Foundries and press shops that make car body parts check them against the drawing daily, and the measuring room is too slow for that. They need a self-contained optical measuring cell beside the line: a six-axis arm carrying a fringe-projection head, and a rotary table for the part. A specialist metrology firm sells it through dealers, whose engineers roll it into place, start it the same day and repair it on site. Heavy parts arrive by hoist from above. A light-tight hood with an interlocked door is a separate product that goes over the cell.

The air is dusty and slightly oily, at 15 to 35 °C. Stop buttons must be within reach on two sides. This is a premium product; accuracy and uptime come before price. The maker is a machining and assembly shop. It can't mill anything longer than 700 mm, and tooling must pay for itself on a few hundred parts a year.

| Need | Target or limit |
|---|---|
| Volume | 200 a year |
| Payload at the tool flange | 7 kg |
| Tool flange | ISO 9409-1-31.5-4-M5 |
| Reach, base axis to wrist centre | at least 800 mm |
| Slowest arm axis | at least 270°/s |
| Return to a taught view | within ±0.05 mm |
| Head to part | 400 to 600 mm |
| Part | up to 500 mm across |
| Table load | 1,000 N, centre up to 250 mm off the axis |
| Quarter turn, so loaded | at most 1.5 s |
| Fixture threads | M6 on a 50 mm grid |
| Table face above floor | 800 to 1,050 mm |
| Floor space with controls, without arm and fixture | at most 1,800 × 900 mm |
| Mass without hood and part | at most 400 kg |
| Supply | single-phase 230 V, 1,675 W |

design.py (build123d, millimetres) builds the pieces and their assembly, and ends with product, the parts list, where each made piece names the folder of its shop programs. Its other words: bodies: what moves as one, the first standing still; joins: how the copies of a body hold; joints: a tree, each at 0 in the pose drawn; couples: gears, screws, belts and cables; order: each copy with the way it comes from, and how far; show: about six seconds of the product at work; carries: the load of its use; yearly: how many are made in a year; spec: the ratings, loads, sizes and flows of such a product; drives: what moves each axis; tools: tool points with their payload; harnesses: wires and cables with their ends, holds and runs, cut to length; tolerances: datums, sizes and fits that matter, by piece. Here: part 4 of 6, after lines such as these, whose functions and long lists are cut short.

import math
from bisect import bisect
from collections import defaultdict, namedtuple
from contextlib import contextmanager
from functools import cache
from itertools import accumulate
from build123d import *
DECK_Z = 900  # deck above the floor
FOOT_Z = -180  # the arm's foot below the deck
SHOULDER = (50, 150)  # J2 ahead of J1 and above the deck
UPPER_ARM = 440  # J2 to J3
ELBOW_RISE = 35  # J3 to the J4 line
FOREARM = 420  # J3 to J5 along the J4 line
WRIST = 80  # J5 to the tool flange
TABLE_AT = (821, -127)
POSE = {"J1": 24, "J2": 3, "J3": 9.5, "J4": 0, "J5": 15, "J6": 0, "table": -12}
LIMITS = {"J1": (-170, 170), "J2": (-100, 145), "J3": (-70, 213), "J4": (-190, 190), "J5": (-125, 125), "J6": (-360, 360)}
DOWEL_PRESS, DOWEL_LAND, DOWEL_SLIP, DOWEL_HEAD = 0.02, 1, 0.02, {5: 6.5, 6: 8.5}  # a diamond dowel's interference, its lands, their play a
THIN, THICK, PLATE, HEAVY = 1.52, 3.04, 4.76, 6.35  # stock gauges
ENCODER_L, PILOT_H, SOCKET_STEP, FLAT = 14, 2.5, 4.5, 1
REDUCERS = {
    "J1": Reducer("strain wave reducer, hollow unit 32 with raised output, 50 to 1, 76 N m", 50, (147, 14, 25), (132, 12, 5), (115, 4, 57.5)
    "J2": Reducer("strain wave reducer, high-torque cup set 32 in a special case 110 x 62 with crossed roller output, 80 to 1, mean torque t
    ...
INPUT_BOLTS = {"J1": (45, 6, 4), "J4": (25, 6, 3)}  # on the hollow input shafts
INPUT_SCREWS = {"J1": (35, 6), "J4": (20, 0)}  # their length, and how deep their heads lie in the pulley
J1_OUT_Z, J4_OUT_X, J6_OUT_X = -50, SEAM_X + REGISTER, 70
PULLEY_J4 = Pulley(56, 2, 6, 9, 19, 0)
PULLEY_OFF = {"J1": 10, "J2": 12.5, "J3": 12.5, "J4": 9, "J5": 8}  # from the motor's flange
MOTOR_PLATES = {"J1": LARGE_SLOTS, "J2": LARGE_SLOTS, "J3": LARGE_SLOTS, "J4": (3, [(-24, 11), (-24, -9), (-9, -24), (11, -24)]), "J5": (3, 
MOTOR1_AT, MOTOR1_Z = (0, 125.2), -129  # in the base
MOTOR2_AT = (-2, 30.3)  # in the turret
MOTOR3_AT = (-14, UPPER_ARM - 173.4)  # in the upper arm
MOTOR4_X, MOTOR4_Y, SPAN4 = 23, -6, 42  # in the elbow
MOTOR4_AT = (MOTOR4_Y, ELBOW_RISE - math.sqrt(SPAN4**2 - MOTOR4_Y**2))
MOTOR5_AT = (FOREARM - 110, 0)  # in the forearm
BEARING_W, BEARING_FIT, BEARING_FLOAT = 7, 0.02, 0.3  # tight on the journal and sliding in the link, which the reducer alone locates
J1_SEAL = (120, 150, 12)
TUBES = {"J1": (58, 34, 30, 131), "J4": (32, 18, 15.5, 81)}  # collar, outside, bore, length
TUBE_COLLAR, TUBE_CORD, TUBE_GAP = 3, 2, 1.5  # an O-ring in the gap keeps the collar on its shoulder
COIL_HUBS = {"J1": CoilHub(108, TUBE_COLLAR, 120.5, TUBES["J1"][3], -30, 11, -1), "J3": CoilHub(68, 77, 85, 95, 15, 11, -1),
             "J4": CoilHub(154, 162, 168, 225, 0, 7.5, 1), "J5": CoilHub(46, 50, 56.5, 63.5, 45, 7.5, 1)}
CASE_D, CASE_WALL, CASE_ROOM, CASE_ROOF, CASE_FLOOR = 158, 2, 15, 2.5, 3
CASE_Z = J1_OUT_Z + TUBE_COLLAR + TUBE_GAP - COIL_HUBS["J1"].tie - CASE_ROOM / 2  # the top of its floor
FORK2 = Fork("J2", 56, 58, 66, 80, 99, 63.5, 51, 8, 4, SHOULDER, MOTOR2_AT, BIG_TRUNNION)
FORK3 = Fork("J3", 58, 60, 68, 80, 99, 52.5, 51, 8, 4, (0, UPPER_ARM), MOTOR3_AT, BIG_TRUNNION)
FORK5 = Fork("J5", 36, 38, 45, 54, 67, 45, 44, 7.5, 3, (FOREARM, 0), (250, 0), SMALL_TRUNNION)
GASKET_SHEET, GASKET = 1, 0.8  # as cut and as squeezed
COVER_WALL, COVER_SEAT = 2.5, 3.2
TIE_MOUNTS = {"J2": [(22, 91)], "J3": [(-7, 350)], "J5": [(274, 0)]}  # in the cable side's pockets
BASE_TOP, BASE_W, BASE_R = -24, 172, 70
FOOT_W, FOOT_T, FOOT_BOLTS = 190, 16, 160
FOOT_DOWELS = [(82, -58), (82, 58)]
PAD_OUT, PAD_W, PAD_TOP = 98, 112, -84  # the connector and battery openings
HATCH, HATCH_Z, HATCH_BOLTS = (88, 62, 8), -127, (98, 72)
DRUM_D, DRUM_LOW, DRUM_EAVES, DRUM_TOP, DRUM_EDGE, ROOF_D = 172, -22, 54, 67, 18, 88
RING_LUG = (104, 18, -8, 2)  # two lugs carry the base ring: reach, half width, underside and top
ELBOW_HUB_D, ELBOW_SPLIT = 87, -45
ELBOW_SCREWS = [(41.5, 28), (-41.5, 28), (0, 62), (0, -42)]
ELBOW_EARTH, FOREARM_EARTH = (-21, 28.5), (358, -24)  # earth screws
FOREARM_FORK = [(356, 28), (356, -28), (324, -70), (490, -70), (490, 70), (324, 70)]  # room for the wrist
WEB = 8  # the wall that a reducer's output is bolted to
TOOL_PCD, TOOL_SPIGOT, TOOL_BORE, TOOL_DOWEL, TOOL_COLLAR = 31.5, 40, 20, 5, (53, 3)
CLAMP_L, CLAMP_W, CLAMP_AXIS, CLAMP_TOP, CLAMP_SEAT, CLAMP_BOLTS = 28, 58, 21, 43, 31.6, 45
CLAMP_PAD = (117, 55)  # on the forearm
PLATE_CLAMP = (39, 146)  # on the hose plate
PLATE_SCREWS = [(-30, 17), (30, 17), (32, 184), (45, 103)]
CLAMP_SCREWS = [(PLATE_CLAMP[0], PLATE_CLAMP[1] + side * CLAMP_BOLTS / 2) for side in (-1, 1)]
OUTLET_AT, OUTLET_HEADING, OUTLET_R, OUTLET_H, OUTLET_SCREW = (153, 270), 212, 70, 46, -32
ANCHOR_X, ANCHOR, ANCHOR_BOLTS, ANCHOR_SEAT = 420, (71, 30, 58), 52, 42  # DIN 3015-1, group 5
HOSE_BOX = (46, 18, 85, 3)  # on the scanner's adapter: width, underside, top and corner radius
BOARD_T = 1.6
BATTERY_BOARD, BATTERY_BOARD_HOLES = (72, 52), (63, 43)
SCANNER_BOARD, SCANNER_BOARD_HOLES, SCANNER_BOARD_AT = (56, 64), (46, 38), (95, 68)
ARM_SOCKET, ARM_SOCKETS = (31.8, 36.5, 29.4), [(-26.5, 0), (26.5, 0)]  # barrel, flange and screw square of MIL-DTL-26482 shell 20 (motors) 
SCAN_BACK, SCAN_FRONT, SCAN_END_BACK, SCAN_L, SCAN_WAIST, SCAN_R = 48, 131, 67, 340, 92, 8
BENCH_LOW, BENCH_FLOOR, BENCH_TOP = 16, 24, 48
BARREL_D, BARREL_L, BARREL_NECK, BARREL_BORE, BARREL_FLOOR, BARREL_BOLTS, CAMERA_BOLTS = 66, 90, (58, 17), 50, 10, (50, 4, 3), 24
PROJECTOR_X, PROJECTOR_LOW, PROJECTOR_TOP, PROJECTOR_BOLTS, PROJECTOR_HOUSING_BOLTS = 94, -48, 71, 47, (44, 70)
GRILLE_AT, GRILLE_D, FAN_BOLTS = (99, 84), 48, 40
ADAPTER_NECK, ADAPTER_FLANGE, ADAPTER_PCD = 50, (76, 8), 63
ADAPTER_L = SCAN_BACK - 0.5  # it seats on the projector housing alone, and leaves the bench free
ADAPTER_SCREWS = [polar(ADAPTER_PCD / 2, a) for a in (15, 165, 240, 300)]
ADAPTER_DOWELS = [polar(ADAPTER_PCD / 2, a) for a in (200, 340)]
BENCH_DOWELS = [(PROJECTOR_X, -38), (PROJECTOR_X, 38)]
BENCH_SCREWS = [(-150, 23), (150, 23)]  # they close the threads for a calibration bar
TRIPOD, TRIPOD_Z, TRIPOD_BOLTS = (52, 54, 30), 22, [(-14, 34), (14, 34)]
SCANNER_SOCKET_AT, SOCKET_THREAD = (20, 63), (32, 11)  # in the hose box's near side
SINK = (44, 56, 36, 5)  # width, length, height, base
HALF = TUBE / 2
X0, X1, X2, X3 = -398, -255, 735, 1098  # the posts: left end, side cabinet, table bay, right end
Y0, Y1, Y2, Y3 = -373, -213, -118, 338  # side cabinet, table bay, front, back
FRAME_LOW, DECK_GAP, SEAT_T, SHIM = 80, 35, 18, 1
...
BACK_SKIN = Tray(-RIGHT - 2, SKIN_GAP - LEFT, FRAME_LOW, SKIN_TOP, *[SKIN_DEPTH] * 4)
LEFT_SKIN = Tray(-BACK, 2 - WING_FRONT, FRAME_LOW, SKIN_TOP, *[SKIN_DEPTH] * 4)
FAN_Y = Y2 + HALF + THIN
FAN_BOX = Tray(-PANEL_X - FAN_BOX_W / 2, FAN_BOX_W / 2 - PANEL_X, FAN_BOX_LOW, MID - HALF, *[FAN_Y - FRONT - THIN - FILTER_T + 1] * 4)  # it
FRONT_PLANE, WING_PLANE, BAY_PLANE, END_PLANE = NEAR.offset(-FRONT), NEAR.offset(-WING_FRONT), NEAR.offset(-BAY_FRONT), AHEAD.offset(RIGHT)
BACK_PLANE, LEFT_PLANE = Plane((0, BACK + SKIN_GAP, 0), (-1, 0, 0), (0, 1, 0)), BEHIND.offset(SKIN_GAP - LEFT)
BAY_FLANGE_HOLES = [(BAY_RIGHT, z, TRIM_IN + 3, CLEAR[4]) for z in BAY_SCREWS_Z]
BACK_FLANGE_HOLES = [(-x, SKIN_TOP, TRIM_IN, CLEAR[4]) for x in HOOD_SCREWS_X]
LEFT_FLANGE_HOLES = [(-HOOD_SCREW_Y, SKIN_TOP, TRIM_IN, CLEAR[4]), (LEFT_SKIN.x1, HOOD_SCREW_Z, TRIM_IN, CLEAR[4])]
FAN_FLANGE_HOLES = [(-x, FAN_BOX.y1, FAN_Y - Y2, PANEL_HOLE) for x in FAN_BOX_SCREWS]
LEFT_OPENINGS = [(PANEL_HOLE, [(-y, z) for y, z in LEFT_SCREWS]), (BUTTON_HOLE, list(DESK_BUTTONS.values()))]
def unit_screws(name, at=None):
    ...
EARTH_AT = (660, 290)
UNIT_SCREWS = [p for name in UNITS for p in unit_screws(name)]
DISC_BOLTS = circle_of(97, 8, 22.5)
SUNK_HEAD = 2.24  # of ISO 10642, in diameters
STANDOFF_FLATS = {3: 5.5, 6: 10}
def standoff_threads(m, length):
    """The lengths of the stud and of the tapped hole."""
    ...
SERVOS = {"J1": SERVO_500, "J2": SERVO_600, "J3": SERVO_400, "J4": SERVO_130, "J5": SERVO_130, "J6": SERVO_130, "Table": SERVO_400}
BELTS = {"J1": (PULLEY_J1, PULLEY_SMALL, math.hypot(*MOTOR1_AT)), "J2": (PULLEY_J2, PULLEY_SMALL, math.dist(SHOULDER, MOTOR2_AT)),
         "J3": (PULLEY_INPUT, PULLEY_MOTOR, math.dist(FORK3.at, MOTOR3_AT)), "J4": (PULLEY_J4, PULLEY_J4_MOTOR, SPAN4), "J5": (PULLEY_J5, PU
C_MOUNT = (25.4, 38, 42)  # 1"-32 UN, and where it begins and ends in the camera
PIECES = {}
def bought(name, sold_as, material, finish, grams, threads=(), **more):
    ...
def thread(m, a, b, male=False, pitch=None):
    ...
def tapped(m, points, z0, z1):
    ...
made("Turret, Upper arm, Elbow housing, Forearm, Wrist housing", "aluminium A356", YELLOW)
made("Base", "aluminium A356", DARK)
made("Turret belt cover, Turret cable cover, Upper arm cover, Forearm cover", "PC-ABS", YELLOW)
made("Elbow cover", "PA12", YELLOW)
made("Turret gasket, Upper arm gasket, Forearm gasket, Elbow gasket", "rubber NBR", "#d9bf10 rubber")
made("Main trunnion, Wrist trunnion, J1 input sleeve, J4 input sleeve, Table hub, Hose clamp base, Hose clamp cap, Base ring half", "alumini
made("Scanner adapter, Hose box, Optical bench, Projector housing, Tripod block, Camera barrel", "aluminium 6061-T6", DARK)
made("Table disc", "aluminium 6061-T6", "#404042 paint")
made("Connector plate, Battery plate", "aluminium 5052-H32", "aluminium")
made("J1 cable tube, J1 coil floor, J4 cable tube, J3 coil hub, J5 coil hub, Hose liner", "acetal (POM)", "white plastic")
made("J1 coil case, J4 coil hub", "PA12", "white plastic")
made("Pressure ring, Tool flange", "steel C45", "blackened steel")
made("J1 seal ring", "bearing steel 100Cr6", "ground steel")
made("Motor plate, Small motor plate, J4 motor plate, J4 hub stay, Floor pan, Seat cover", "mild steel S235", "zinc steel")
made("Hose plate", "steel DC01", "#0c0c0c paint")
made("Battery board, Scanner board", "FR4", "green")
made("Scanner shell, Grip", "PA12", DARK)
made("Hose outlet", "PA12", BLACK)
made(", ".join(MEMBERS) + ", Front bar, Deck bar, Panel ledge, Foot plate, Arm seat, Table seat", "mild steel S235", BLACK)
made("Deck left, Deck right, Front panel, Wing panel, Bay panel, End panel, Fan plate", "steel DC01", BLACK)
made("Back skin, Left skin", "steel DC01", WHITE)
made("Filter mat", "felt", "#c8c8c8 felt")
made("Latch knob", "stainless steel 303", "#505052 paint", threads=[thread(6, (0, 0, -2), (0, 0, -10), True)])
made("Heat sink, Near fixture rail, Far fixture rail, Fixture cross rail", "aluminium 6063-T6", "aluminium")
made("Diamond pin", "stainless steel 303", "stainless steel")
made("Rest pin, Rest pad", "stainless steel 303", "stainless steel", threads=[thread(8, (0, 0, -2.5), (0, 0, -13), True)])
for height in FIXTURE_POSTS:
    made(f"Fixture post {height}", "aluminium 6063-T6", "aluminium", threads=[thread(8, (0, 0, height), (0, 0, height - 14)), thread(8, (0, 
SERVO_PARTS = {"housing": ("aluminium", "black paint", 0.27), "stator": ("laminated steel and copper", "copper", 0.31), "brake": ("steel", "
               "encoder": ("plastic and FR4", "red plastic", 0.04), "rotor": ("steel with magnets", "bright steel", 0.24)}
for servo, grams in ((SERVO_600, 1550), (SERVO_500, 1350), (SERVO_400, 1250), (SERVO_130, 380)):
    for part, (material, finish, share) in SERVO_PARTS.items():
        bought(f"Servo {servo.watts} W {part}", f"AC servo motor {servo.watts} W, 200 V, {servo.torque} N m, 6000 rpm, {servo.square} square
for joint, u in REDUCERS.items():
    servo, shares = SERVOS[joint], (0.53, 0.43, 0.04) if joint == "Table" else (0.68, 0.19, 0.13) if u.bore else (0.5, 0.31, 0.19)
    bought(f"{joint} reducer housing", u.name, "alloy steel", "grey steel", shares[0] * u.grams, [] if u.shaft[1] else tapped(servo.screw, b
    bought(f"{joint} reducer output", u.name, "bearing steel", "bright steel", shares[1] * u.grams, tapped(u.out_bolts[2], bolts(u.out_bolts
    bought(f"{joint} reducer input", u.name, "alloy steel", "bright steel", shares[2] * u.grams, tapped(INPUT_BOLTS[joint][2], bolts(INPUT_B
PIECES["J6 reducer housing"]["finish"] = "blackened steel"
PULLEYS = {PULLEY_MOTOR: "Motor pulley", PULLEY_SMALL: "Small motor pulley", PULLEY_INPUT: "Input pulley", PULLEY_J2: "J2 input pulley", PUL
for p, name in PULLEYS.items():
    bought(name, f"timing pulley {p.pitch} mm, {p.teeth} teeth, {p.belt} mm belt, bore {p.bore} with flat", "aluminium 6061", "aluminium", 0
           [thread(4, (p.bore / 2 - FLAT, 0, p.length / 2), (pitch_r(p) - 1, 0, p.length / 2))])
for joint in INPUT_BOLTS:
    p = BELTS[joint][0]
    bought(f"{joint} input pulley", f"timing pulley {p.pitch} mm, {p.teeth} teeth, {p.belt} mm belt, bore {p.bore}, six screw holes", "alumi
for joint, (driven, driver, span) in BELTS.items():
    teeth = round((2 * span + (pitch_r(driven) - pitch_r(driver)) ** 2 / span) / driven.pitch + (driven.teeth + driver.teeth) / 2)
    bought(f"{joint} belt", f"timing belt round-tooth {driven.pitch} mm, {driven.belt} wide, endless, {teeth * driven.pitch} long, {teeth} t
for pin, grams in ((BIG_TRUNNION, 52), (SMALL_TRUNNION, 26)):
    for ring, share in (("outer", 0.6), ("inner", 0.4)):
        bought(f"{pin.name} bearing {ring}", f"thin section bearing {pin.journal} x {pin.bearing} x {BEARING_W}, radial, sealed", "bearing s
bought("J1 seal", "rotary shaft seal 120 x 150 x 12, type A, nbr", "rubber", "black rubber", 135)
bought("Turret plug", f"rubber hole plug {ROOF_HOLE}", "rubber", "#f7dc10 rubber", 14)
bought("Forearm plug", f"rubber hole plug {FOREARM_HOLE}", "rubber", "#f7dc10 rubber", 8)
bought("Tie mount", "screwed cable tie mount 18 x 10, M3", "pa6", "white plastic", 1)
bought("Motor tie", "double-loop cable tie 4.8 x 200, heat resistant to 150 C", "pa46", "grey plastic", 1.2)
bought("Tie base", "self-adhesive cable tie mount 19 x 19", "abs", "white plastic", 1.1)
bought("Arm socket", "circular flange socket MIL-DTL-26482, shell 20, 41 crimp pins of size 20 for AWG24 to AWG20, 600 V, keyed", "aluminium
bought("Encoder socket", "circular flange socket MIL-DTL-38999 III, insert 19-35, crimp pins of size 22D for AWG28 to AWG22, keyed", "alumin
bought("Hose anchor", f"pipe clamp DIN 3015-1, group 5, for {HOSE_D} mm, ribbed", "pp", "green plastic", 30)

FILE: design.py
bought("Scanner socket", "hybrid hose coupling M32 x 1.5, 24 V, data and two coaxial contacts", "pa6", "black plastic", 40, [thread(SOCKET_THREAD[0], (0, 0, 0), (0, 0, -SOCKET_THREAD[1]), True)])
bought("Camera", "measuring camera 12 megapixel, 24 V 4 W, C-mount, 6 Gbit/s coaxial link", "aluminium", "black paint", 90,
       [*tapped(3, corners(CAMERA_BOLTS, CAMERA_BOLTS), 0, 7), thread(C_MOUNT[0], (0, 0, C_MOUNT[2]), (0, 0, C_MOUNT[1] - 2), False, 0.794)])
bought("Lens", "C-mount measuring lens with hood", "aluminium and glass", "#141414 paint", 210, [thread(C_MOUNT[0], (0, 0, C_MOUNT[2]), (0, 0, C_MOUNT[1]), True, 0.794)])
bought("Projector", "blue LED fringe projector, 24 V 24 W, with lens and Ethernet pattern controller", "aluminium and glass", "#141414 paint", 420, tapped(3, [(0, -14), (0, 14)], PROJECTOR_TOP - BENCH_FLOOR, PROJECTOR_TOP - BENCH_FLOOR - 7))
for name, sold_as, square, screw, depth, grams in (("Scanner", "axial fan 50 x 50 x 10, 24 V 1.5 W, tapped", FAN_BOLTS, 3, 10, 24), ("Cabinet", "axial fan 120 x 120 x 25, 24 V 4 W, tapped", BIG_FAN_BOLTS, 4, 25, 150)):
    bought(f"{name} fan", sold_as, "pbt", "black plastic", 0.6 * grams, tapped(screw, corners(square, square), 0, depth))
    bought(f"{name} impeller", sold_as, "pbt", "black plastic", 0.4 * grams)
bought("Controller", "robot controller 230 V 1200 W, seven servo amplifiers with brake outputs and two-channel safe torque off", "steel", "grey paint", 16000)
bought("Image computer", "image computer 230 V 400 W, with two-channel frame grabber", "steel", "dark grey paint", 11000)
bought("Power supply", "enclosed power supply 230 V to 24 V, 75 W, current limited", "aluminium", "aluminium", 700)
bought("Terminal block", "covered mains distribution block, 4 ways for L and N, 7 for PE, 250 V 16 A", "pa6", "grey plastic", 120)
bought("Castor", "levelling castor M12 stem, 250 kg", "aluminium and steel", "dark grey paint", 450, [thread(12, (0, 0, FRAME_LOW - 2 * HEAVY), (0, 0, FRAME_LOW - 2 * HEAVY + 15), True)])
bought("Stop button", "emergency stop head 22 mm, 40 mm mushroom, twist release", "pa6", "red plastic", 28, [thread(22, (0, 0, 0), (0, 0, -14), True, 1.5)])
bought("Stop contacts", "contact block 2 NC with ring nut, for a 22 mm head", "pa6", "grey plastic", 32, [thread(22, (0, 0, -THIN), (0, 0, -15), False, 1.5)])
for name, colour in (("Start button", "green"), ("Reset button", "blue")):
    bought(name, f"push button head 22 mm, momentary, flush, {colour}", "pa6", f"{colour} plastic", 16, [thread(22, (0, 0, 0), (0, 0, -14), True, 1.5)])
bought("Button contacts", "contact block 1 NO with ring nut, for a 22 mm head", "pa6", "grey plastic", 22, [thread(22, (0, 0, -THIN), (0, 0, -15), False, 1.5)])
for name, (plug, *_) in OUTLETS.items():
    bought(name, f"panel socket {plug} for a 22 mm hole, with lead", "pa6", "black plastic", 18, [thread(22, (0, 0, 0), (0, 0, -12), True, 1.5)])
bought("Socket nut", "lock nut M22 x 1.5", "pa6", "black plastic", 2, [thread(22, (0, 0, 0), (0, 0, 5), False, 1.5)])
bought("Deck stud", f"tapped weld stud 10 x {DECK_GAP}, M6", "steel", "zinc steel", 19, [thread(6, (0, 0, DECK_GAP), (0, 0, DECK_GAP - 12))])
bought("Filter stud", "shouldered weld stud M4 x 14", "steel", "zinc steel", 5.2, [thread(4, (0, 0, FILTER_T - 0.5), (0, 0, FILTER_T + 6), True)])
bought("Filter nut", "knurled nut DIN 467 M4", "steel", "zinc steel", 5, [thread(4, (0, 0, 0), (0, 0, 4))])
for name, size, grams in (("Diamond dowel", "5 x 12", 1.5), ("Foot diamond dowel", "6 x 20", 3.7)):
    bought(name, f"diamond dowel pin {size}, shank r6, head {DOWEL_SLIP} under size, hardened and ground", "steel", "ground steel", grams)
bought("Seat shim", f"shim ring DIN 988 15 x 22 x {SHIM}, chosen to level the seat", "steel", "bright steel", 1.6)
bought("Arm earth washer", "serrated lock washer DIN 6798 A 4.3", "spring steel", "zinc steel", 0.2)
bought("Mains inlet", "IEC appliance inlet C20, 16 A, with switch and fuse T10A, snap-in", "pa6", "black plastic", 42)
bought("Earth stud", "earth weld stud M5 x 12 with contact flange", "steel", "copper", 3, [thread(5, (0, 0, EARTH_FLANGE), (0, 0, 12), True)])
bought("Earth lock washer", "serrated lock washer DIN 6798 A 5.3", "spring steel", "zinc steel", 0.3)
bought("Panel earth washer", "serrated lock washer DIN 6798 A 6.4", "spring steel", "blackened steel", 0.4)
bought("End cap", "profile end cap 40 x 40 with ribbed peg", "pa6", "#9a9a9c plastic", 6)
bought("Workpiece", "customer's part to be measured: die-cast suspension tower", "aluminium", "#c4d2da paint", 4500, prop=True)

# ================================================================ places, joins and order of assembly
PLACES, BODIES, JOINS, JOINTS, COUPLES = defaultdict(list), defaultdict(list), [], [], []
STEPS = [[]]
MOTORS, TIES = {}, {}  # the motors and the tie bases with their places, for the wiring

ROOT = Pos(0, 0, DECK_Z)
TURRET = ROOT * Rot(0, 0, POSE["J1"])
ARM = TURRET * Pos(SHOULDER[0], 0, SHOULDER[1]) * Rot(0, POSE["J2"], 0)
ELBOW = ARM * Pos(0, 0, UPPER_ARM) * Rot(0, -POSE["J3"], 0)
FORE = ELBOW * Pos(0, 0, ELBOW_RISE) * Rot(POSE["J4"], 0, 0)
HAND = FORE * Pos(FOREARM, 0, 0) * Rot(0, -POSE["J5"], 0)
TOOL = HAND * Pos(WRIST, 0, 0) * Rot(POSE["J6"], 0, 0)
TABLE = Pos(TABLE_AT) * Rot(0, 0, POSE["table"])
FLIP = Rot(180, 0, 0)


def point(frame, *p):
    return [round(v, 3) for v in (frame * Pos(*p)).position]


def way(frame, *v):
    return [round(c, 6) for c in (frame * Pos(*(v or (0, 0, 1)))).position - frame.position]


def on(frame, plane, at=(0, 0), z=0):
    return frame * plane.location * Pos(*at, z)


def fit(piece, body, place):
    """Adds a copy of a piece to a body, and gives its name."""
    PLACES[piece].append(place)
    BODIES[body].append(f"{piece}-{len(PLACES[piece])}")
    return BODIES[body][-1]


def put(copies, direction=None, travel=60, **more):
    STEPS[-1].append({"put": [copies] if isinstance(copies, str) else copies, **({"from": direction, "travel": travel} if direction else {}), **more})
    return copies


def mount(piece, body, place, travel=60):
    """A copy that comes in along its own z axis."""
    return put(fit(piece, body, place), way(place), travel)


def join(a, b, how):
    JOINS.append([a, b, how])


@contextmanager
def bench(name, direction=None, travel=60, **more):
    """What is built aside, and then put in as one."""
    STEPS.append([])
    yield
    steps = STEPS.pop()
    STEPS[-1].append({"group": name, "steps": steps})
    put(f"@{name}", direction, travel, **more)


BRIGHT_SCREWS = ("Button screw M4x8", "Button screw M5x10", "Cap screw M6x10", "Countersunk screw M4x12")


def screws(m, length, body, frame, points=((0, 0),), z=0, kind="Cap", travel=None, aside=None):
    piece = f"{kind} screw M{m}x{length}"
    PIECES[piece] = {"bought": f"{dict(Cap='ISO4762', Button='ISO7380', Countersunk='ISO10642', Set='ISO4026')[kind]} M{m}x{length}", **({"finish": "zinc steel"} if piece in BRIGHT_SCREWS else {})}
    names = [fit(piece, body, frame * Pos(*p, z)) for p in points]
    return put(names, path=[way(frame, 0, 0, length + 4), aside]) if aside else put(names, way(frame), travel or length + 4)


def panel_screws(length, frame, points, z=0, kind="Button"):
    """A serrated washer under the first screw bites through the coat and earths the panel."""
    mount("Panel earth washer", "frame", frame * Pos(*points[0], z), 10)
    screws(6, length, "frame", frame, points[:1], z + PANEL_WASHER, kind)
    screws(6, length, "frame", frame, points[1:], z, kind)


def dowels(piece, body, frame, points, depth, host):
    for name in put([fit(piece, body, frame * Pos(*p, -depth)) for p in points], way(frame), 20):
        join(name, host, "press")


def diamond_dowel(piece, body, frame, at, locator, depth, host):
    """It only clocks the joint, and is relieved toward the round dowel or the spigot that locates it."""
    dowels(piece, body, frame * Pos(at) * Rot(0, 0, heading(at, locator)), [(0, 0)], depth, host)


def dowel_pair(pieces, body, frame, points, depth, host):
    dowels(pieces[0], body, frame, points[:1], depth, host)
    diamond_dowel(pieces[1], body, frame, points[1], points[0], depth, host)


def flange_place(t, frame, x, y, depth):
    """On the outside of a panel's upper or right flange."""
    return frame * Pos(x, y, -depth) * (Rot(-90, 0, 0) if y == t.y1 else Rot(0, 90, 0))


def hood_screws(t, frame, holes):
    for x, y, depth, _ in holes:
        place = flange_place(t, frame, x, y, depth)
        screws(4, 6, "frame", place)
        mount("Hood nut", "frame", place * FLIP * Pos(0, 0, THIN), 10)


def bolted_seat(piece, place, points):
    """A finished plate is levelled on shims, so that the welded frame needs no machining."""
    put([fit("Seat shim", "frame", place * Pos(*p, -SHIM)) for p in points], ABOVE, 10)
    seat = mount(piece, "frame", place)
    screws(8, 30, "frame", place, points, SEAT_T)
    return seat


def cable_tube(joint, place, link):
    """place: on the reducer's output face, with z into the reducer."""
    PIECES[f"{joint} tube ring"] = {"bought": f"ORING {TUBES[joint][0] - 2 * TUBE_CORD}x{TUBE_CORD}"}
    join(mount(f"{joint} cable tube", AXES[joint][1], place * Pos(0, 0, -TUBE_COLLAR - TUBE_GAP), 20), link, "press")
    mount(f"{joint} tube ring", AXES[joint][1], place * Pos(0, 0, -TUBE_GAP / 2), TUBES[joint][3] + 5)


def standoffs(m, length, body, frame, points, z=0):
    piece, (stud, hole) = f"Standoff M{m}x{length}", standoff_threads(m, length)
    bought(piece, f"male-female hexagon standoff M{m} x {length} + {stud}, brass", "brass", "brass", 0.0065 * STANDOFF_FLATS[m] ** 2 * length,
           [thread(m, (0, 0, 0), (0, 0, -stud), True), thread(m, (0, 0, length), (0, 0, length - hole))])
    return put([fit(piece, body, frame * Pos(*p, z)) for p in points], way(frame), stud + 4)


def inserts(m, body, frame, points, host):
    PIECES[f"Insert M{m}x6"] = {"bought": f"INSERT M{m}x6"}
    for name in put([fit(f"Insert M{m}x6", body, frame * Pos(p)) for p in points], way(frame), 10):
        join(name, host, "press")  # knurled, and set with heat


def servo_motor(joint, body, place):
    """The motor's flange lies on z = 0 of place, with the shaft along +z."""
    names = [fit(f"Servo {SERVOS[joint].watts} W {part}", f"{joint} rotor" if part == "rotor" else body, place) for part in SERVO_PARTS]
    MOTORS[joint] = (names[0], names[-1], place)
    JOINTS.append({"name": f"{joint} rotor", "type": "hinge", "on": body, "moves": f"{joint} rotor", "at": point(place, 0, 0, 0), "axis": AXES[joint][3]})
    return names


def reducer(joint, place, turn=0):
    """The output face lies on z = 0 of place. The output stands turned with its link."""
    parent, child, at, axis = AXES[joint]
    u = REDUCERS[joint]
    fast = f"{joint} input" if u.shaft[1] else f"{joint} rotor"
    angle = POSE[joint.replace("Table", "table")] * round(Vector(axis).dot(Vector(way(place))))
    names = [fit(f"{joint} reducer housing", parent, place), fit(f"{joint} reducer output", child, place * Rot(0, 0, angle)), fit(f"{joint} reducer input", fast, place * Rot(0, 0, turn))]
    if u.shaft[1]:
        JOINTS.append({"name": fast, "type": "hinge", "on": parent, "moves": fast, "at": point(place, 0, 0, -u.body[2]), "axis": axis})
    COUPLES.append({"follows": fast, "drive": joint, "ratio": -u.ratio, "between": [names[2], names[1]], "unit": True})
    return names


def pulley(p, body, place):
    name = mount(PULLEYS[p], body, place, 30)
    screws(4, 5, body, on(place, AHEAD, (0, p.length / 2)), z=p.bore / 2 - FLAT + 5, kind="Set", travel=30)
    return name


def motor_unit(joint, body, place, turn, travel):
    """A motor on its plate, with its pulley. The plate's back lies on z = 0 of place."""
    servo, shaft_first = SERVOS[joint], joint == "J4"
    screw, slots = MOTOR_PLATES[joint]
    motor = place * Rot(0, 0, turn)
    with bench(f"{joint} motor", way(place * FLIP if shaft_first else place), travel):
        put(fit({"J4": "J4 motor plate", "J5": "Small motor plate"}.get(joint, "Motor plate"), body, place))
        put(servo_motor(joint, body, motor), way(place * FLIP), 40)
        screws(servo.screw, 2 * servo.screw + 2, body, place * FLIP, bolts((servo.pcd, 4)), servo.square / 10)
        wheel = pulley(BELTS[joint][1], f"{joint} rotor", motor * Pos(0, 0, PULLEY_OFF[joint]))
    seat, places = (place * FLIP, [far(p) for p in slots[len(STAY_SCREWS):]]) if shaft_first else (place * Pos(0, 0, PLATE), slots)
    screws(screw, 12, body, seat, places)
    return wheel


def hollow_pulley(joint, place):
    """place: between sleeve and pulley, with z away from the reducer."""
    (length, sunk), body = INPUT_SCREWS[joint], f"{joint} input"
    put(fit(f"{joint} input sleeve", body, place * FLIP), way(place), 20)
    wheel = mount(f"{joint} input pulley", body, place, 20)
    screws(INPUT_BOLTS[joint][2], length, body, place, bolts(INPUT_BOLTS[joint]), BELTS[joint][0].length - sunk)
    return wheel


def belt(joint, body, place, motor_at, driven, driver):
    """place: on the reducer's axis, in the plane of the motor's flange."""
    name = put(fit(f"{joint} belt", body, place * Pos(0, 0, PULLEY_OFF[joint] + BELTS[joint][0].length / 2) * Rot(0, 0, heading((0, 0), motor_at))), in_place="wound")
    COUPLES.append({"follows": f"{joint} rotor", "drive": f"{joint} input", "between": [driver, driven], "belt": name})


def fork_joint(fork, outer, inner, motor_at, turn):
    """With the inner link between the cheeks: reducer, output screws, coil hub, trunnion, motor, belt and tie mounts."""
    joint, u, pin = fork.joint, REDUCERS[fork.joint], fork.trunnion
    parent, child, _, _ = AXES[joint]
    floor, cable = on(outer, FAR, far(fork.at), fork.floor), on(outer, NEAR, fork.at, fork.floor)
    with bench(f"{joint} reducer", way(floor), 70):
        put(reducer(joint, on(outer, NEAR, fork.at, -output_y(fork))))
        driven = pulley(BELTS[joint][0], f"{joint} input", floor * Pos(0, 0, PULLEY_OFF[joint]))
    screws(u.bolts[2], {5: 16, 4: 12, 3: 10}[u.bolts[2]], parent, floor, bolts(u.bolts), u.flange[2] - u.flange[1])
    web = on(inner, NEAR, z=-web_y(fork))
    if joint == "J2":
        mount("Pressure ring", child, web, 2 * fork.rim)
    screws(u.out_bolts[2], {8: 25, 5: 16, 3: 10}[u.out_bolts[2]], child, web, bolts(u.out_bolts), HEAVY * (joint == "J2"), travel=2 * fork.rim)
    if joint in COIL_HUBS:
        join(mount(f"{joint} coil hub", child, coil_hub_place(fork, inner), 50), BODIES[child][0], "press")
    with bench(f"{joint} trunnion", way(cable), 40):
        trunnion, place = put(fit(f"{pin.name} trunnion", parent, cable * FLIP)), on(inner, NEAR, z=fork.side - BEARING_W - 0.5)
        rings = put([fit(f"{pin.name} bearing outer", child, place), fit(f"{pin.name} bearing inner", parent, place)], way(place * FLIP), 20)
        join(trunnion, rings[1], "press")
    screws(pin.screw, {4: 12, 3: 10}[pin.screw], parent, cable, bolts((pin.pcd, 4)), pin.thick)
    driver = motor_unit(joint, parent, on(outer, FAR, far(motor_at), fork.floor), turn, SERVOS[joint].length + 30)
    belt(joint, parent, floor, far((motor_at[0] - fork.at[0], motor_at[1] - fork.at[1])), driven, driver)
    for at in TIE_MOUNTS[joint]:
        mount("Tie mount", parent, tie_place(fork, outer, at), 30)
        screws(3, 8, parent, tie_place(fork, outer, at), z=3)


def coil_hub_place(fork, inner):
    return on(inner, NEAR) * Rot(0, 0, COIL_HUBS[fork.joint].angle)


def tie_place(fork, frame, at):
    return on(frame, NEAR, at, fork.floor) * Rot(0, 0, heading(fork.tail_at, fork.at))


def covers(fork, frame, body, gasket, cable_cover, belt_cover):
    along = heading(fork.tail_at, fork.at)
    for piece, place, drive in ((cable_cover, on(frame, NEAR, fork.at, fork.rim) * Rot(0, 0, along), False), (belt_cover, on(frame, FAR, far(fork.at), fork.rim) * Rot(0, 0, -along), True)):
        put(fit(gasket, body, place * Pos(0, 0, GASKET / 2) * Rot(180 * drive, 0, 0) * Pos(0, 0, -GASKET_SHEET / 2)), way(place), 30)
        mount(piece, body, place * Pos(0, 0, GASKET), 30)
        screws(fork.screw, {4: 12, 3: 10}[fork.screw], body, place, [p for p, _ in cover_screws(fork, drive)], GASKET + COVER_SEAT)


def tie_base(name, body, host, place):
    """The bundle runs along x of place."""
    TIES[name] = (mount("Tie base", body, place, 25), place)
    join(TIES[name][0], host, "glue")


def hose_clamp(body, place):
    """place: under the clamp's foot, with the hose along x."""
    section = on(place, AHEAD, z=-CLAMP_L / 2)
    put(fit("Hose clamp base", body, section), way(place), 30)
    put(fit("Hose liner", body, on(place, AHEAD, (0, CLAMP_AXIS))), way(place), 30)
    put(fit("Hose clamp cap", body, section), way(place), 30)
    screws(4, 40, body, place, [(0, s * CLAMP_BOLTS / 2) for s in (-1, 1)], CLAMP_SEAT)


# Each axis: the link that carries it, the link that it moves, a point on it and its direction.
AXES = {
    "J1": ("frame", "turret", point(ROOT, 0, 0, J1_OUT_Z), [0, 0, 1]),
    "J2": ("turret", "upper arm", point(ARM, 0, 0, 0), way(ARM, 0, 1, 0)),
    "J3": ("upper arm", "elbow", point(ELBOW, 0, 0, 0), way(ELBOW, 0, -1, 0)),
    "J4": ("elbow", "forearm", point(FORE, J4_OUT_X, 0, 0), way(FORE, 1, 0, 0)),
    "J5": ("forearm", "wrist", point(HAND, 0, 0, 0), way(HAND, 0, -1, 0)),
    "J6": ("wrist", "scanner", point(HAND, J6_OUT_X, 0, 0), way(HAND, 1, 0, 0)),
    "Table": ("frame", "table", [*TABLE_AT, TABLE_Z], [0, 0, 1]),
}
for joint, (parent, child, at, axis) in AXES.items():
    JOINTS.append({"name": joint, "type": "hinge", "on": parent, "moves": child, "at": at, "axis": axis, **({"range": [v - POSE[joint] for v in LIMITS[joint]]} if joint in LIMITS else {})})
ABOVE, FROM_FRONT, FROM_BACK, FROM_RIGHT, FROM_LEFT = [0, 0, 1], [0, -1, 0], [0, 1, 0], [1, 0, 0], [-1, 0, 0]


def build_frame():
    """MAG welded; threads, shim faces and the earth stud stay masked while it is coated."""
    post = {at: put(fit("Post", "frame", Pos(*at, (FRAME_TOP + FRAME_LOW) / 2) * Rot(0, 0, 180) * Rot(0, -90, 0)), ABOVE)
            for at in ((X0, Y0), (X1, Y0), (X1, Y2), (X0, Y3), (X1, Y3), (X2, Y3), (X3, Y3), (X3, Y1), (X2, Y1))}
    rails = {}

    def rail(piece, a, b, z, ends=None):
        name = put(fit(piece, "frame", Pos((a[0] + b[0]) / 2, (a[1] + b[1]) / 2, z) * Rot(0, 0, heading(a, b))), ABOVE, 55)
        for end in ends or (post[a], post[b]):
            join(name, end, "weld")
        rails[a, b, z] = name
        return name

    for at in CASTORS:
        join(put(fit("Foot plate", "frame", Pos(*at, FRAME_LOW - 2 * HEAVY)), [0, 0, -1], 20), post[at], "weld")
    for z in (LOW, TOP):
        for piece, a, b in (("Wing rail", (X0, Y0), (X1, Y0)), ("Wing rail", (X0, Y3), (X1, Y3)), ("Side rail", (X0, Y0), (X0, Y3)), ("Wing side rail", (X1, Y0), (X1, Y2)),
                            ("Cross rail", (X2, Y1), (X2, Y3)), ("Cross rail", (X3, Y1), (X3, Y3)), ("Table rail" if z == TOP else "Bay rail", (X2, Y1), (X3, Y1)), ("Bay rail", (X2, Y3), (X3, Y3))):
            rail(piece, a, b, z)
    post[X2, Y2] = put(fit("Short post", "frame", Pos(X2, Y2, (TOP + LOW) / 2) * Rot(0, 90, 0)), FROM_LEFT)
    for z in (LOW, TOP):
        join(post[X2, Y2], rails[(X2, Y1), (X2, Y3), z], "weld")
    for y, z in ((Y2, LOW), (Y3, LOW), (Y2, MID), (Y3, MID), (Y3, TOP)):
        rail("Long rail", (X1, y), (X2, y), z)
    for x in BEARERS_X:
        rail("Bearer", (x, Y2), (x, Y3), MID, [rails[(X1, y), (X2, y), MID] for y in (Y2, Y3)])
    rail("Table rail", (X2, TABLE_BEARER_Y), (X3, TABLE_BEARER_Y), TOP, [rails[(x, Y1), (x, Y3), TOP] for x in (X2, X3)])
    for piece, left in (("Front bar", post[X1, Y2]), ("Deck bar", rails[(X0, Y0), (X0, Y3), TOP])):
        name = mount(piece, "frame", Pos(0, BARS[piece][2], BAR_Z))
        for support in (left, rails[(X2, Y1), (X2, Y3), TOP]):
            join(name, support, "weld")
    for middle, spread, face, support in ((PANEL_X, 300, FRONT, rails[(X1, Y2), (X2, Y2), LOW]), (BAY_X, 100, BAY_FRONT, rails[(X2, Y1), (X3, Y1), LOW])):
        for name in put([fit("Panel ledge", "frame", Pos(middle + side * spread, face - 10 + LEDGE[1] / 2, FRAME_LOW - PLATE)) for side in (-1, 1)], [0, 0, -1], 20):
            join(name, support, "weld")
    seat = bolted_seat("Arm seat", Pos(0, 0, MID + HALF + SHIM), ARM_SEAT_SCREWS)
    dowel_pair(("Foot dowel", "Foot diamond dowel"), "frame", ROOT * Pos(0, 0, FOOT_Z), FOOT_DOWELS, 11.5, seat)
    bolted_seat("Table seat", Pos(*TABLE_AT, FRAME_TOP + SHIM), TABLE_SEAT_SCREWS)
    cover = Pos(0, 0, MID + HALF + SHIM - THIN)
    put(fit("Seat cover", "frame", cover), [0, 0, -1], 60)
    screws(6, 10, "frame", cover * FLIP, [far(p) for p in SEAT_COVER_SCREWS], kind="Button", aside=[0, 500, -250])
    put([fit("Castor", "frame", Pos(at) * Rot(0, 0, 180 * (at[0] > 0))) for at in CASTORS], [0, 0, -1], 20)

def build_base():
    u, out, ledge = REDUCERS["J1"], ROOT * Pos(0, 0, J1_OUT_Z), on(ROOT, BELOW, z=-MOTOR1_Z)
    base = put(fit("Base", "frame", ROOT))
    with bench("J1 reducer", ABOVE, 150):
        put(reducer("J1", out))
        driven = hollow_pulley("J1", ledge * Pos(0, 0, PULLEY_OFF["J1"]))
    screws(5, 20, "frame", out, bolts(u.bolts), -u.flange[1], travel=60)
    join(mount("J1 seal", "frame", ROOT * Pos(0, 0, BASE_TOP - J1_SEAL[2] - 0.5), 30), base, "press")
    belt("J1", "frame", ledge, far(MOTOR1_AT), driven, motor_unit("J1", "frame", ledge * Pos(far(MOTOR1_AT)), 90, 160))


ARM_EARTHS, EARTH_SCREWS = {"elbow": on(ELBOW, BEHIND, ELBOW_EARTH, -ELBOW_SPLIT), "forearm": on(FORE, NEAR, FOREARM_EARTH, FORK5.floor)}, {}


def earth_screw(body, place):
    """A ring terminal lies between the washer and the bare casting."""
    with bench(f"{body} earth screw", way(place), 20):
        name, = screws(4, 8, body, place, z=EARTH_LUG + EARTH_WASHER, kind="Button")
        put(fit("Arm earth washer", body, place * Pos(0, 0, EARTH_LUG)), way(place * FLIP), 12)
    return name


def build_links():
    with bench("turret", ABOVE, 140):
        turret = put(fit("Turret", "turret", TURRET))
        cable_tube("J1", on(TURRET, BELOW, z=-J1_OUT_Z) * Rot(0, 0, COIL_HUBS["J1"].angle), turret)
        join(mount("J1 seal ring", "turret", on(TURRET, BELOW, z=-DRUM_LOW), 150), turret, "press")
    screws(5, 16, "turret", TURRET, bolts(REDUCERS["J1"].out_bolts), J1_OUT_Z + WEB, travel=130)
    put(fit("Upper arm", "upper arm", ARM), ABOVE, 160)
    fork_joint(FORK2, TURRET, ARM, MOTOR2_AT, 180)

    u, out, flange = REDUCERS["J4"], on(ELBOW, AHEAD, (0, ELBOW_RISE), J4_OUT_X), on(ELBOW, AHEAD, (0, ELBOW_RISE), MOTOR4_X)
    with bench("elbow", way(ARM), 160):
        put(fit("Elbow housing", "elbow", ELBOW))
        with bench("J4 reducer", way(out), 100):
            put(reducer("J4", out))
            driven = hollow_pulley("J4", flange * Pos(0, 0, PULLEY_OFF["J4"] + PULLEY_J4.length) * FLIP)
        screws(3, 14, "elbow", out, bolts(u.bolts), -u.flange[1], travel=30)
    fork_joint(FORK3, ARM, ELBOW, MOTOR3_AT, 90)
    belt("J4", "elbow", flange, (MOTOR4_AT[0], MOTOR4_AT[1] - ELBOW_RISE), driven, motor_unit("J4", "elbow", on(ELBOW, AHEAD, MOTOR4_AT, MOTOR4_X), 90, 110))
    # The stay goes in flat over the elbow's bridge and is swung upright. Its screws are tightened once the hub has centred it.
    stay = put(fit("J4 hub stay", "elbow", flange * Pos(0, 0, -THICK)), way(flange * FLIP), 90, turn={"at": point(flange, 0, 4, 0), "axis": way(flange, 1, 0, 0), "angle": 90})
    screws(3, 14, "elbow", flange * FLIP, [far(p) for p in STAY_SCREWS], THICK)

    with bench("forearm", way(out), 100):
        forearm = put(fit("Forearm", "forearm", FORE))
        cable_tube("J4", on(FORE, BEHIND, z=-J4_OUT_X), forearm)
    screws(3, 12, "forearm", on(FORE, AHEAD), bolts(u.out_bolts), J4_OUT_X + WEB, travel=380)
    # The forearm's wires are tied and wound on the hub at the bench. It follows their lower tail in through the driver's hole.
    with bench("J4 coil", way(out), 460):
        join(put(fit("J4 coil hub", "elbow", on(ELBOW, AHEAD, (0, ELBOW_RISE)) * Rot(0, 0, COIL_HUBS["J4"].angle))), stay, "snap")
    join(mount("Forearm plug", "forearm", on(FORE, AHEAD, z=FOREARM_FORK[0][0] + 0.7), 120), forearm, "press")
    put(fit("Wrist housing", "wrist", HAND), way(out), 120)
    fork_joint(FORK5, FORE, HAND, MOTOR5_AT, 180)
    for body, place in ARM_EARTHS.items():
        EARTH_SCREWS[body] = earth_screw(body, place)

    u, out = REDUCERS["J6"], on(HAND, AHEAD, z=J6_OUT_X)
    direct_drive("J6", out, 90, way(out), 120)
    screws(3, 10, "wrist", out, bolts(u.bolts), -u.flange[1] - 3.2)
    flange = on(TOOL, AHEAD, z=J6_OUT_X - WRIST)
    mount("Tool flange", "scanner", flange, 20)
    screws(3, 8, "scanner", flange, bolts(u.out_bolts), TOOL_COLLAR[1])


def direct_drive(joint, out, turn, direction, travel):
    """A reducer with the motor bolted to its back."""
    servo, body, back = SERVOS[joint], AXES[joint][0], out * Pos(0, 0, -REDUCERS[joint].body[2])
    with bench(f"{joint} drive", direction, travel):
        put(reducer(joint, out, turn))
        put(servo_motor(joint, body, back * Rot(0, 0, turn)), way(back * FLIP), 40)
        screws(servo.screw, 4 * servo.screw - 4, body, back * FLIP, bolts((servo.pcd, 4)), servo.square / 10)
        if joint == "J6":
            join(mount("Motor tie", body, WRIST_TIE, 30), MOTORS[joint][0], "tie")


WRIST_TIE = on(HAND, BEHIND, z=14) * Rot(0, 0, 30)
CONNECTORS, BATTERY = on(ROOT, BEHIND, (0, HATCH_Z), PAD_OUT), on(ROOT, NEAR, (0, HATCH_Z), PAD_OUT)
CASTORS = [(X0, Y0), (X0, Y3), (X3, Y3), (X3, Y1)]


def close_arm():
    case = ROOT * Pos(0, 0, CASE_Z)
    put(fit("J1 coil case", "frame", case), way(case * FLIP), 40)
    put(fit("J1 coil floor", "frame", case * Pos(0, 0, -CASE_FLOOR)), way(case * FLIP), 20)
    screws(3, 30, "frame", case * FLIP, CASE_SCREWS, CASE_FLOOR)
    join(put(fit("Turret plug", "turret", TURRET * Pos(0, 0, DRUM_TOP)), path=[[0, 0, 10], way(TURRET, -110, 0, 0)]), "Turret-1", "press")
    with bench("connector plate", way(CONNECTORS)):
        put(fit("Connector plate", "frame", CONNECTORS))
        for piece, at in zip(("Arm socket", "Encoder socket"), ARM_SOCKETS):
            mount(piece, "frame", CONNECTORS * Pos(*at, THICK), 20)
            screws(3, 6, "frame", CONNECTORS, corners(ARM_SOCKET[2], ARM_SOCKET[2], at), THICK + 3)
    with bench("battery plate", way(BATTERY)):
        put(fit("Battery plate", "frame", BATTERY))
        standoffs(3, 8, "frame", BATTERY * FLIP, corners(*BATTERY_BOARD_HOLES))
        mount("Battery board", "frame", BATTERY * FLIP * Pos(0, 0, 8), 20)
        screws(3, 6, "frame", BATTERY * FLIP, corners(*BATTERY_BOARD_HOLES), 8 + BOARD_T)
    for plate in (CONNECTORS, BATTERY):
        screws(4, 10, "frame", plate, corners(*HATCH_BOLTS), THICK)
    covers(FORK2, TURRET, "turret", "Turret gasket", "Turret cable cover", "Turret belt cover")
    inserts(4, "turret", on(TURRET, NEAR, z=FORK2.crown), PLATE_SCREWS + CLAMP_SCREWS, "Turret cable cover-1")
    for half in (TURRET, TURRET * Rot(0, 0, 180)):
        put(fit("Base ring half", "turret", half * Pos(0, 0, RING_LUG[3])), way(half, 0, 1, 0), 130)
        screws(4, 12, "turret", half, RING_BOLTS, RING_LUG[3] + PLATE - (RING_SINK - SUNK_HEAD * 4) / 2, "Countersunk")
    covers(FORK3, ARM, "upper arm", "Upper arm gasket", "Upper arm cover", "Upper arm cover")
    covers(FORK5, FORE, "forearm", "Forearm gasket", "Forearm cover", "Forearm cover")
    mount("Elbow gasket", "elbow", on(ELBOW, BEHIND, z=(GASKET - GASKET_SHEET) / 2 - ELBOW_SPLIT), 30)
    put(fit("Elbow cover", "elbow", ELBOW), way(ELBOW, -1, 0, 0), 40)
    screws(3, 10, "elbow", on(ELBOW, BEHIND), ELBOW_SCREWS, 4 - ELBOW_SPLIT, travel=30)


def build_table_drive():
    u, out = REDUCERS["Table"], Pos(*TABLE_AT, TABLE_Z)
    direct_drive("Table", out, 0, [0, 0, -1], 80)
    screws(5, 20, "frame", out * FLIP, bolts(u.bolts), u.flange[2], travel=225)


def build_table_hub():
    u, hub = REDUCERS["Table"], TABLE * Pos(0, 0, TABLE_Z)
    mount("Table hub", "table", hub)
    screws(6, 20, "table", hub, bolts(u.out_bolts), HUB_FLOOR, travel=50)


FLOOR = Pos(0, 0, LOW + HALF + THICK)
FAN_WALL = Plane((0, FAN_Y, 0), (-1, 0, 0), (0, 1, 0)).location
STOP, INLET = BACK_PLANE.location * Pos(-STOP_AT[0], STOP_AT[1]), END_PLANE.location * Pos(INLET_AT)
FRAME_EARTH = on(Pos(X2, Y3, 280), BEHIND, z=HALF)
FLOOR_EARTH, PANEL_EARTH = FLOOR * Pos(EARTH_AT), on(Pos(), BEHIND, (-PANEL_EARTH_AT[0], PANEL_EARTH_AT[1]), THIN - RIGHT)


def earth_stud(place, sheet):
    join(mount("Earth stud", "frame", place, 20), sheet, "weld")
    mount("Earth lock washer", "frame", place * Pos(0, 0, EARTH_FLANGE + EARTH_LUG), 20)
    mount("Earth nut", "frame", place * Pos(0, 0, EARTH_FLANGE + EARTH_LUG + EARTH_WASHER), 20)


def build_electrics():
    earth_stud(FRAME_EARTH, "Post-6")
    with bench("floor pan", path=[[0, 0, 5], [0, -520, 0]]):
        pan = put(fit("Floor pan", "frame", FLOOR * Pos(0, 0, -THICK)))
        earth_stud(FLOOR_EARTH, pan)
        for nut in put([fit("Clinch nut", "frame", FLOOR * Pos(*at, -THICK) * FLIP) for at in UNIT_SCREWS], [0, 0, -1], 10):
            join(nut, pan, "press")
    screws(6, 12, "frame", FLOOR, FLOOR_SCREWS, kind="Button")
    for name, (at, _) in UNITS.items():
        put(fit(name, "frame", FLOOR * Pos(at)), path=[[0, 0, 15], [0, 500, 0]])
        screws(5, 8, "frame", FLOOR, unit_screws(name), 2, "Button")
    upright = Rot(0, 0, 90)
    tie_base("stop", "frame", "Post-6", on(Pos(X2, Y3, 600), NEAR, z=HALF) * upright)
    tie_base("table", "frame", "Short post-1", on(Pos(X2, Y2, 600), AHEAD, z=HALF) * upright)
    tie_base("buttons", "frame", "Post-3", on(Pos(X1, Y2, 520), FAR, z=HALF))
    for name, (y, _) in zip(("motors", "encoders"), ARM_SOCKETS):
        tie_base(name, "frame", "Bearer-1", Pos(BEARERS_X[0], -y, MID - HALF) * FLIP)
    with bench("fan wall", path=[[0, 0, -2], [0, -300, 0]]):
        plate = put(fit("Fan plate", "frame", FAN_WALL))
        tie_base("fans", "frame", plate, FAN_WALL * Pos(FANS[1][0] - 120, FAN_Z - 55))
        for at in FANS:
            place = FAN_WALL * Pos(at)
            put([fit("Cabinet fan", "frame", place), fit("Cabinet impeller", "frame", place)], way(place), 20)
            screws(4, 10, "frame", place * FLIP, corners(BIG_FAN_BOLTS, BIG_FAN_BOLTS), THIN, "Button")
    for x, y, depth, _ in FAN_FLANGE_HOLES:
        screws(6, 10, "frame", flange_place(FAN_BOX, FAN_WALL, x, y, depth) * FLIP, z=THIN, kind="Button")


OUTLET, HOSE_ANCHOR = ROOT * Pos(OUTLET_AT) * Rot(0, 0, OUTLET_HEADING), on(Pos(ANCHOR_X, Y3, MID), NEAR, z=HALF)


def build_deck():
    standoffs(6, DECK_GAP, "frame", Pos(0, 0, FRAME_TOP), DECK_SCREWS + DECK_RESTS)
    for piece, side in (("Deck left", -1), ("Deck right", 1)):
        with bench(piece.lower(), path=[[0, 0, 1], [200 * side, 0, 0]]):
            sheet = put(fit(piece, "frame", Pos(0, 0, DECK_LOW)))
            for stud in put([fit("Deck stud", "frame", Pos(*p, DECK_LOW) * FLIP) for p in DECK_STUDS if p[0] * side > 0], [0, 0, -1], 10):
                join(stud, sheet, "weld")
            if side > 0:
                join(mount("Clinch nut", "frame", OUTLET * Pos(OUTLET_SCREW, 0, -THICK) * FLIP, 10), sheet, "press")
    mount("Hose outlet", "frame", OUTLET, 40)
    screws(5, 10, "frame", OUTLET, [(OUTLET_SCREW, 0)], COVER_WALL, "Button")
    for side in (-1, 1):
        panel_screws(12, ROOT, [p for p in DECK_SCREWS if p[0] * side > 0])
    screws(6, 30, "frame", Pos(0, 0, FRAME_TOP - BAR_H) * FLIP, [far(p) for p in DECK_STUDS if p[1] < 0], aside=[0, -200, 0])
    screws(6, 30, "frame", Pos(0, 0, FRAME_TOP - BAR_H) * FLIP, [far(p) for p in DECK_STUDS if p[1] > 0], aside=[0, 200, -85])


def panel_button(piece, place):
    mount(piece, "frame", place, 30)
    put(fit("Stop contacts" if piece == "Stop button" else "Button contacts", "frame", place), way(place * FLIP), 30)


def build_panels():
    with bench("end panel", FROM_RIGHT, 80):
        sheet = put(fit("End panel", "frame", END_PLANE.location))
        earth_stud(PANEL_EARTH, sheet)
        join(mount("Mains inlet", "frame", INLET, 40), sheet, "snap")
        for name, (_, at, _, _) in OUTLETS.items():
            mount(name, "frame", END_PLANE.location * Pos(at), 40)
            mount("Socket nut", "frame", END_PLANE.location * Pos(*at, -THIN) * FLIP, 40)
    panel_screws(10, END_PLANE.location, END_SCREWS, kind="Cap")
    front, bay = FRONT_PLANE.location, BAY_PLANE.location
    with bench("front panel", FROM_FRONT, 300):
        sheet = put(fit("Front panel", "frame", front))
        for at in GRIPS:
            join(mount("Grip", "frame", front * Pos(at), 40), sheet, "snap")
        studs = [front * Pos(*at, -THIN) * FLIP for at in FILTER_STUDS]
        for stud in put([fit("Filter stud", "frame", place) for place in studs], FROM_BACK, 10):
            join(stud, sheet, "weld")
        put(fit("Filter mat", "frame", front * Pos(0, 0, -THIN - FILTER_T)), FROM_BACK, 20)
        put([fit("Filter nut", "frame", place * Pos(0, 0, FILTER_T - 0.5)) for place in studs], FROM_BACK, 10)
    panel_screws(10, front, side_holes("Long rail", PANEL_X, LOW) + LATCHES[1:])
    put(fit("Wing panel", "frame", WING_PLANE.location), FROM_FRONT, 280)
    for plane, points in WING_SCREWS:
        panel_screws(10, plane.location, points, THIN)
    standoffs(6, BAY_GAP, "frame", bay, BAY_HOLES, -THIN - BAY_GAP)
    with bench("bay panel", FROM_FRONT, 140):
        put(fit("Bay panel", "frame", bay))
        hood_screws(BAY_PANEL, bay, BAY_FLANGE_HOLES)
    panel_screws(10, bay, BAY_HOLES[2:])
    for place in (front * Pos(LATCHES[0]), bay * Pos(BAY_HOLES[0])):
        mount("Latch knob", "frame", place, 20)
    left, back = LEFT_PLANE.location, BACK_PLANE.location
    standoffs(6, SKIN_GAP, "frame", left, LEFT_OPENINGS[0][1], -THIN - SKIN_GAP)
    with bench("left skin", FROM_LEFT):
        put(fit("Left skin", "frame", left))
        hood_screws(LEFT_SKIN, left, LEFT_FLANGE_HOLES)
        for piece, at in DESK_BUTTONS.items():
            panel_button(piece, left * Pos(at))
    panel_screws(10, left, LEFT_OPENINGS[0][1])
    points = [(-x, z) for x, z in BACK_SCREWS]
    standoffs(6, SKIN_GAP, "frame", back, points, -THIN - SKIN_GAP)
    with bench("back skin", FROM_BACK, 80):
        put(fit("Back skin", "frame", back))
        hood_screws(BACK_SKIN, back, BACK_FLANGE_HOLES)
        panel_button("Stop button", STOP)
    panel_screws(10, back, points)


SCANNER_SOCKET = on(TOOL, NEAR, SCANNER_SOCKET_AT, HOSE_BOX[0] / 2)
PROJECTOR = TOOL * Pos(PROJECTOR_X, 0, BENCH_FLOOR)
CAMERAS = [TOOL * under(camera_plane(side)).location * Pos(0, 0, BARREL_FLOOR) for side in (-1, 1)]
SCANNER_FANS = [on(TOOL, plane, at, COVER_WALL - SCAN_L / 2) for plane, at in ((FAR, far(GRILLE_AT)), (NEAR, GRILLE_AT))]
LOWER_CLAMP, UPPER_CLAMP = on(TURRET, NEAR, PLATE_CLAMP, FORK2.crown + THICK), FORE * Pos(CLAMP_PAD[0], 0, CLAMP_PAD[1])


def build_scanner():
    flange = on(TOOL, AHEAD)
    diamond_dowel("Diamond dowel", "scanner", flange, (0, TOOL_PCD / 2), (0, 0), 5.5, "Tool flange-1")
    with bench("adapter", way(flange), 30):
        put(fit("Scanner adapter", "scanner", flange))
        put(fit("Hose box", "scanner", flange), way(TOOL), 40)
        screws(4, 12, "scanner", flange, BOX_SCREWS, BOX_SCREW_SEAT)
        mount("Scanner socket", "scanner", SCANNER_SOCKET, 20)
    screws(5, 16, "scanner", flange, bolts((TOOL_PCD, 4)), ADAPTER_FLANGE[1], travel=60)
    with bench("scanner", way(flange)):
        housing = put(fit("Projector housing", "scanner", TOOL))
        dowel_pair(("Dowel", "Diamond dowel"), "scanner", on(TOOL, BEHIND, z=-ADAPTER_L), ADAPTER_DOWELS, 6.5, housing)
        dowel_pair(("Dowel", "Diamond dowel"), "scanner", TOOL * Pos(0, 0, BENCH_LOW), BENCH_DOWELS, 6.5, housing)
        mount("Optical bench", "scanner", TOOL, 20)
        screws(3, 6, "scanner", flange, BENCH_SCREWS, SCAN_FRONT)
        screws(4, 16, "scanner", PROJECTOR, corners(*PROJECTOR_HOUSING_BOLTS), travel=45)
        for k, place in enumerate(CAMERAS):
            seat = place * Pos(0, 0, -BARREL_FLOOR)
            with bench(f"camera {k + 1}", way(place), 25):
                put(fit("Camera barrel", "scanner", seat))
                mount("Camera", "scanner", place, 90)
                screws(3, 16, "scanner", seat * FLIP, corners(CAMERA_BOLTS, CAMERA_BOLTS))
                mount("Lens", "scanner", place)
            screws(3, 14, "scanner", seat * FLIP, bolts(BARREL_BOLTS), 8, travel=45)
        mount("Projector", "scanner", PROJECTOR, 120)
        screws(3, 12, "scanner", PROJECTOR, corners(PROJECTOR_BOLTS, PROJECTOR_BOLTS), 5)
        top = TOOL * Pos(PROJECTOR_X, 0, PROJECTOR_TOP)
        put(fit("Heat sink", "scanner", on(top, NEAR, z=-SINK[1] / 2)), way(top), 20)
        screws(3, 10, "scanner", top, [(0, -14), (0, 14)], SINK[3], travel=45)
        board = TOOL * Pos(*SCANNER_BOARD_AT, BENCH_FLOOR + 30)
        standoffs(3, 30, "scanner", board, corners(*SCANNER_BOARD_HOLES), -30)
        mount("Scanner board", "scanner", board, 20)
        screws(3, 6, "scanner", board, corners(*SCANNER_BOARD_HOLES), BOARD_T)
        tie_base("scanner", "scanner", "Optical bench-1", TOOL * Pos(80, -55, BENCH_FLOOR) * Rot(0, 0, 90))
        mount("Tripod block", "scanner", flange * Pos(0, 0, SCAN_FRONT), 20)
        screws(5, 20, "scanner", flange, TRIPOD_BOLTS, SCAN_FRONT + 14, travel=40)
    for side in (1, -1):
        screws(5, 16, "scanner", flange * FLIP, [far(p) for p in ADAPTER_SCREWS if p[0] * side > 0], ADAPTER_FLANGE[1] - ADAPTER_L, aside=way(TOOL, 0, 200 * side, 0))
    with bench("scanner shell", way(TOOL), 80):
        shell = put(fit("Scanner shell", "scanner", TOOL))
        inserts(3, "scanner", on(TOOL, BELOW, z=-BENCH_TOP), [far(p) for p in SHELL_SCREWS], shell)
        for place, turn in zip(SCANNER_FANS, (Pos(), Pos(0, 0, 10) * FLIP)):  # one draws air in and the other blows it out
            put([fit("Scanner fan", "scanner", place * turn), fit("Scanner impeller", "scanner", place * turn)], path=[way(place, 0, 0, 20), way(TOOL, 0, 0, -80)])
            screws(3, 8, "scanner", place * FLIP, corners(FAN_BOLTS, FAN_BOLTS), COVER_WALL, "Button")
    for side in (1, -1):
        screws(3, 35, "scanner", on(TOOL, BELOW), [far(p) for p in SHELL_SCREWS if p[1] * side > 0], -BENCH_LOW - 3, aside=way(TOOL, 0, 200 * side, 0))
    plate = on(TURRET, NEAR, z=FORK2.crown)
    mount("Hose plate", "turret", plate)
    screws(4, 8, "turret", plate, PLATE_SCREWS, THICK, "Button")
    hose_clamp("turret", LOWER_CLAMP)
    hose_clamp("forearm", UPPER_CLAMP)
    mount("Hose anchor", "frame", HOSE_ANCHOR, 30)
    screws(6, 50, "frame", HOSE_ANCHOR, [(side * ANCHOR_BOLTS / 2, 0) for side in (-1, 1)], ANCHOR_SEAT, aside=[0, -500, 130])


def build_fixture():
    """Each butting profile carries a button screw whose head slides into a rail's slot. They are tightened through the rails, on the bench."""
    mount("Table disc", "table", TABLE * Pos(0, 0, DISC_Z), 20)
    screws(6, 16, "table", TABLE, DISC_BOLTS, DISC_Z + DISC_SEAT)
    level = TABLE * Pos(0, 0, DISC_Z + DISC_T + PROFILE / 2)
    top, along, beyond = level * Pos(0, 0, PROFILE / 2), way(TABLE, 1, 0, 0), FIXTURE_RAIL_X + FIXTURE_RAIL_L / 2 + 30
    rails, pins = [on(level, AHEAD, (y, 0), FIXTURE_RAIL_X - FIXTURE_RAIL_L / 2) for y in FIXTURE_RAIL_Y], []
    with bench("fixture", ABOVE, 30):
        names = [put(fit("Near fixture rail", "table", rails[0]))]
        for k, x in enumerate((-CROSS_X, CROSS_X), 1):
            start = on(level, FAR, (x, 0), FIXTURE_RAIL_Y[0] + PROFILE / 2)
            with bench(f"cross rail {k}", along, beyond - x):
                put(fit("Fixture cross rail", "table", start))
                screws(8, 16, "table", start * FLIP, z=SLOT_LIP, kind="Button")
                screws(8, 16, "table", start, z=CROSS_L + SLOT_LIP, kind="Button")
        names.append(put(fit("Far fixture rail", "table", rails[1]), along, 260))
        for height, at in sorted(FIXTURE_POSTS.items(), key=lambda post: post[1]):
            with bench(f"post {height}", along, beyond - at[0]):
                post = put(fit(f"Fixture post {height}", "table", top * Pos(at)))
                screws(8, 16, "table", top * Pos(at) * FLIP, z=SLOT_LIP, kind="Button")
                pins.append(mount(RESTS[height], "table", top * Pos(*at, height), 20))
                if RESTS[height] == "Diamond pin":
                    join(pins[-1], post, "press")
        for name, place in zip(names, rails):
            for end in (place * FLIP, place * Pos(0, 0, FIXTURE_RAIL_L)):
                join(mount("End cap", "table", end, 15), name, "press")
    screws(6, 40, "table", top, corners(2 * CROSS_X, 2 * GRID), -SLOT_DEPTH, travel=60)
    part = mount("Workpiece", "table", top, 100)
    for pin in pins:
        join(part, pin, "rests")

PIECES["Dowel"] = {"bought": "ISO2338 5x12"}
PIECES["Clinch nut"] = {"bought": "CLINCH M5"}
PIECES["Earth nut"] = {"bought": "ISO4032 M5"}
PIECES["Foot dowel"] = {"bought": "ISO2338 6x20"}
PIECES["Hood nut"] = {"bought": "ISO4032 M4"}
PIECES["Front bar"]["threads"] = [thread(6, (x, -BAR / 2, z - BAR_Z), (x, BAR / 2, z - BAR_Z)) for x, z in LATCHES]
build_frame()
build_electrics()
build_table_drive()
with bench("arm", ABOVE, 250):
    build_base()
    build_links()
    close_arm()
for side in (-1, 1):
    screws(10, 30, "frame", ROOT, [p for p in corners(FOOT_BOLTS, FOOT_BOLTS) if p[1] * side > 0], FOOT_Z + FOOT_T, aside=[0, 400 * side, 0])
build_deck()
build_table_hub()
build_scanner()
build_panels()
build_fixture()


# ================================================================ wiring
# 230 V, 7.3 A from the inlet, fused at 10 A: to the controller, the image computer and the 24 V supply. Frame, floor pan and end panel have earth studs;
# each motor has an earth core of AWG22, and elbow and forearm each a bonding wire of AWG20: under 0.1 ohm to any link.
# 200 V from the controller's seven amplifiers: J1 3.1 A, J2 3.6 A, J3 and table 2.5 A, J4 to J6 0.9 A each, by "Motor cable", "Arm" and "Table".
# 24 V, 0.3 A from each of its brake outputs, in the same cables. The brakes close without it.
# 5 V, 0.1 A and a screened twisted pair for each encoder, by "Encoder cable", "Arm" and "Table".
# 3.6 V from the battery board, with a return from each encoder, keeps the arm's counts even with its cables off. The cell is changed with the controller on.
# 24 V, 3.2 A at most from the supply: 1.5 A to the scanner board by "Scanner hose", which feeds projector, cameras and fans; 0.35 A to the cabinet's fans.
# Each camera sends 6 Gbit/s down a coaxial line, a sequence of 12 frames in 0.24 s; the image computer sets the projector over Ethernet.
# The controller starts a sequence with 24 V, 7 mA on a screened pair of its own, into an optocoupler on the scanner board.
# Either stop button opens both channels of the controller's safe torque off, by "Stop" and "Buttons", which also carries start and reset.
# The whole cell runs under a hood, whose door switch plugs into the guard socket. Hood, pendant and desk are left off.
HARNESSES = []
HUB_PIECES = {"J1": "J1 cable tube", "J3": "J3 coil hub", "J4": "J4 coil hub", "J5": "J5 coil hub"}
POWER_PINS = {"U": "red", "V": "white", "W": "black", "PE": "green-yellow", "BRAKE+": "yellow", "BRAKE-": "blue"}
ENCODER_PINS = {"5V": "red", "0V": "black", "DATA+": "green", "DATA-": "violet", "SCREEN": "grey"}
BACKUP_PINS = {"BAT": "orange", "GND": "brown"}
DATA_PINS = {"TX+": "orange", "TX-": "yellow", "RX+": "green", "RX-": "blue"}
MAINS = {"L": "brown", "N": "blue", "PE": "green-yellow"}


def harness(name, after, ends, holds, runs, wires=(), cables=()):
    HARNESSES.append({"name": name, "after": after, "ends": ends, "holds": holds, "runs": runs, "wires": list(wires), "cables": list(cables)})


def end(copy, by, frame, at, out=(0, 0, 1), row=(1, 0, 0), **more):
    return {"on": copy, "by": by, "at": point(frame, *at), "out": way(frame, *out), "row": way(frame, *row), **more}
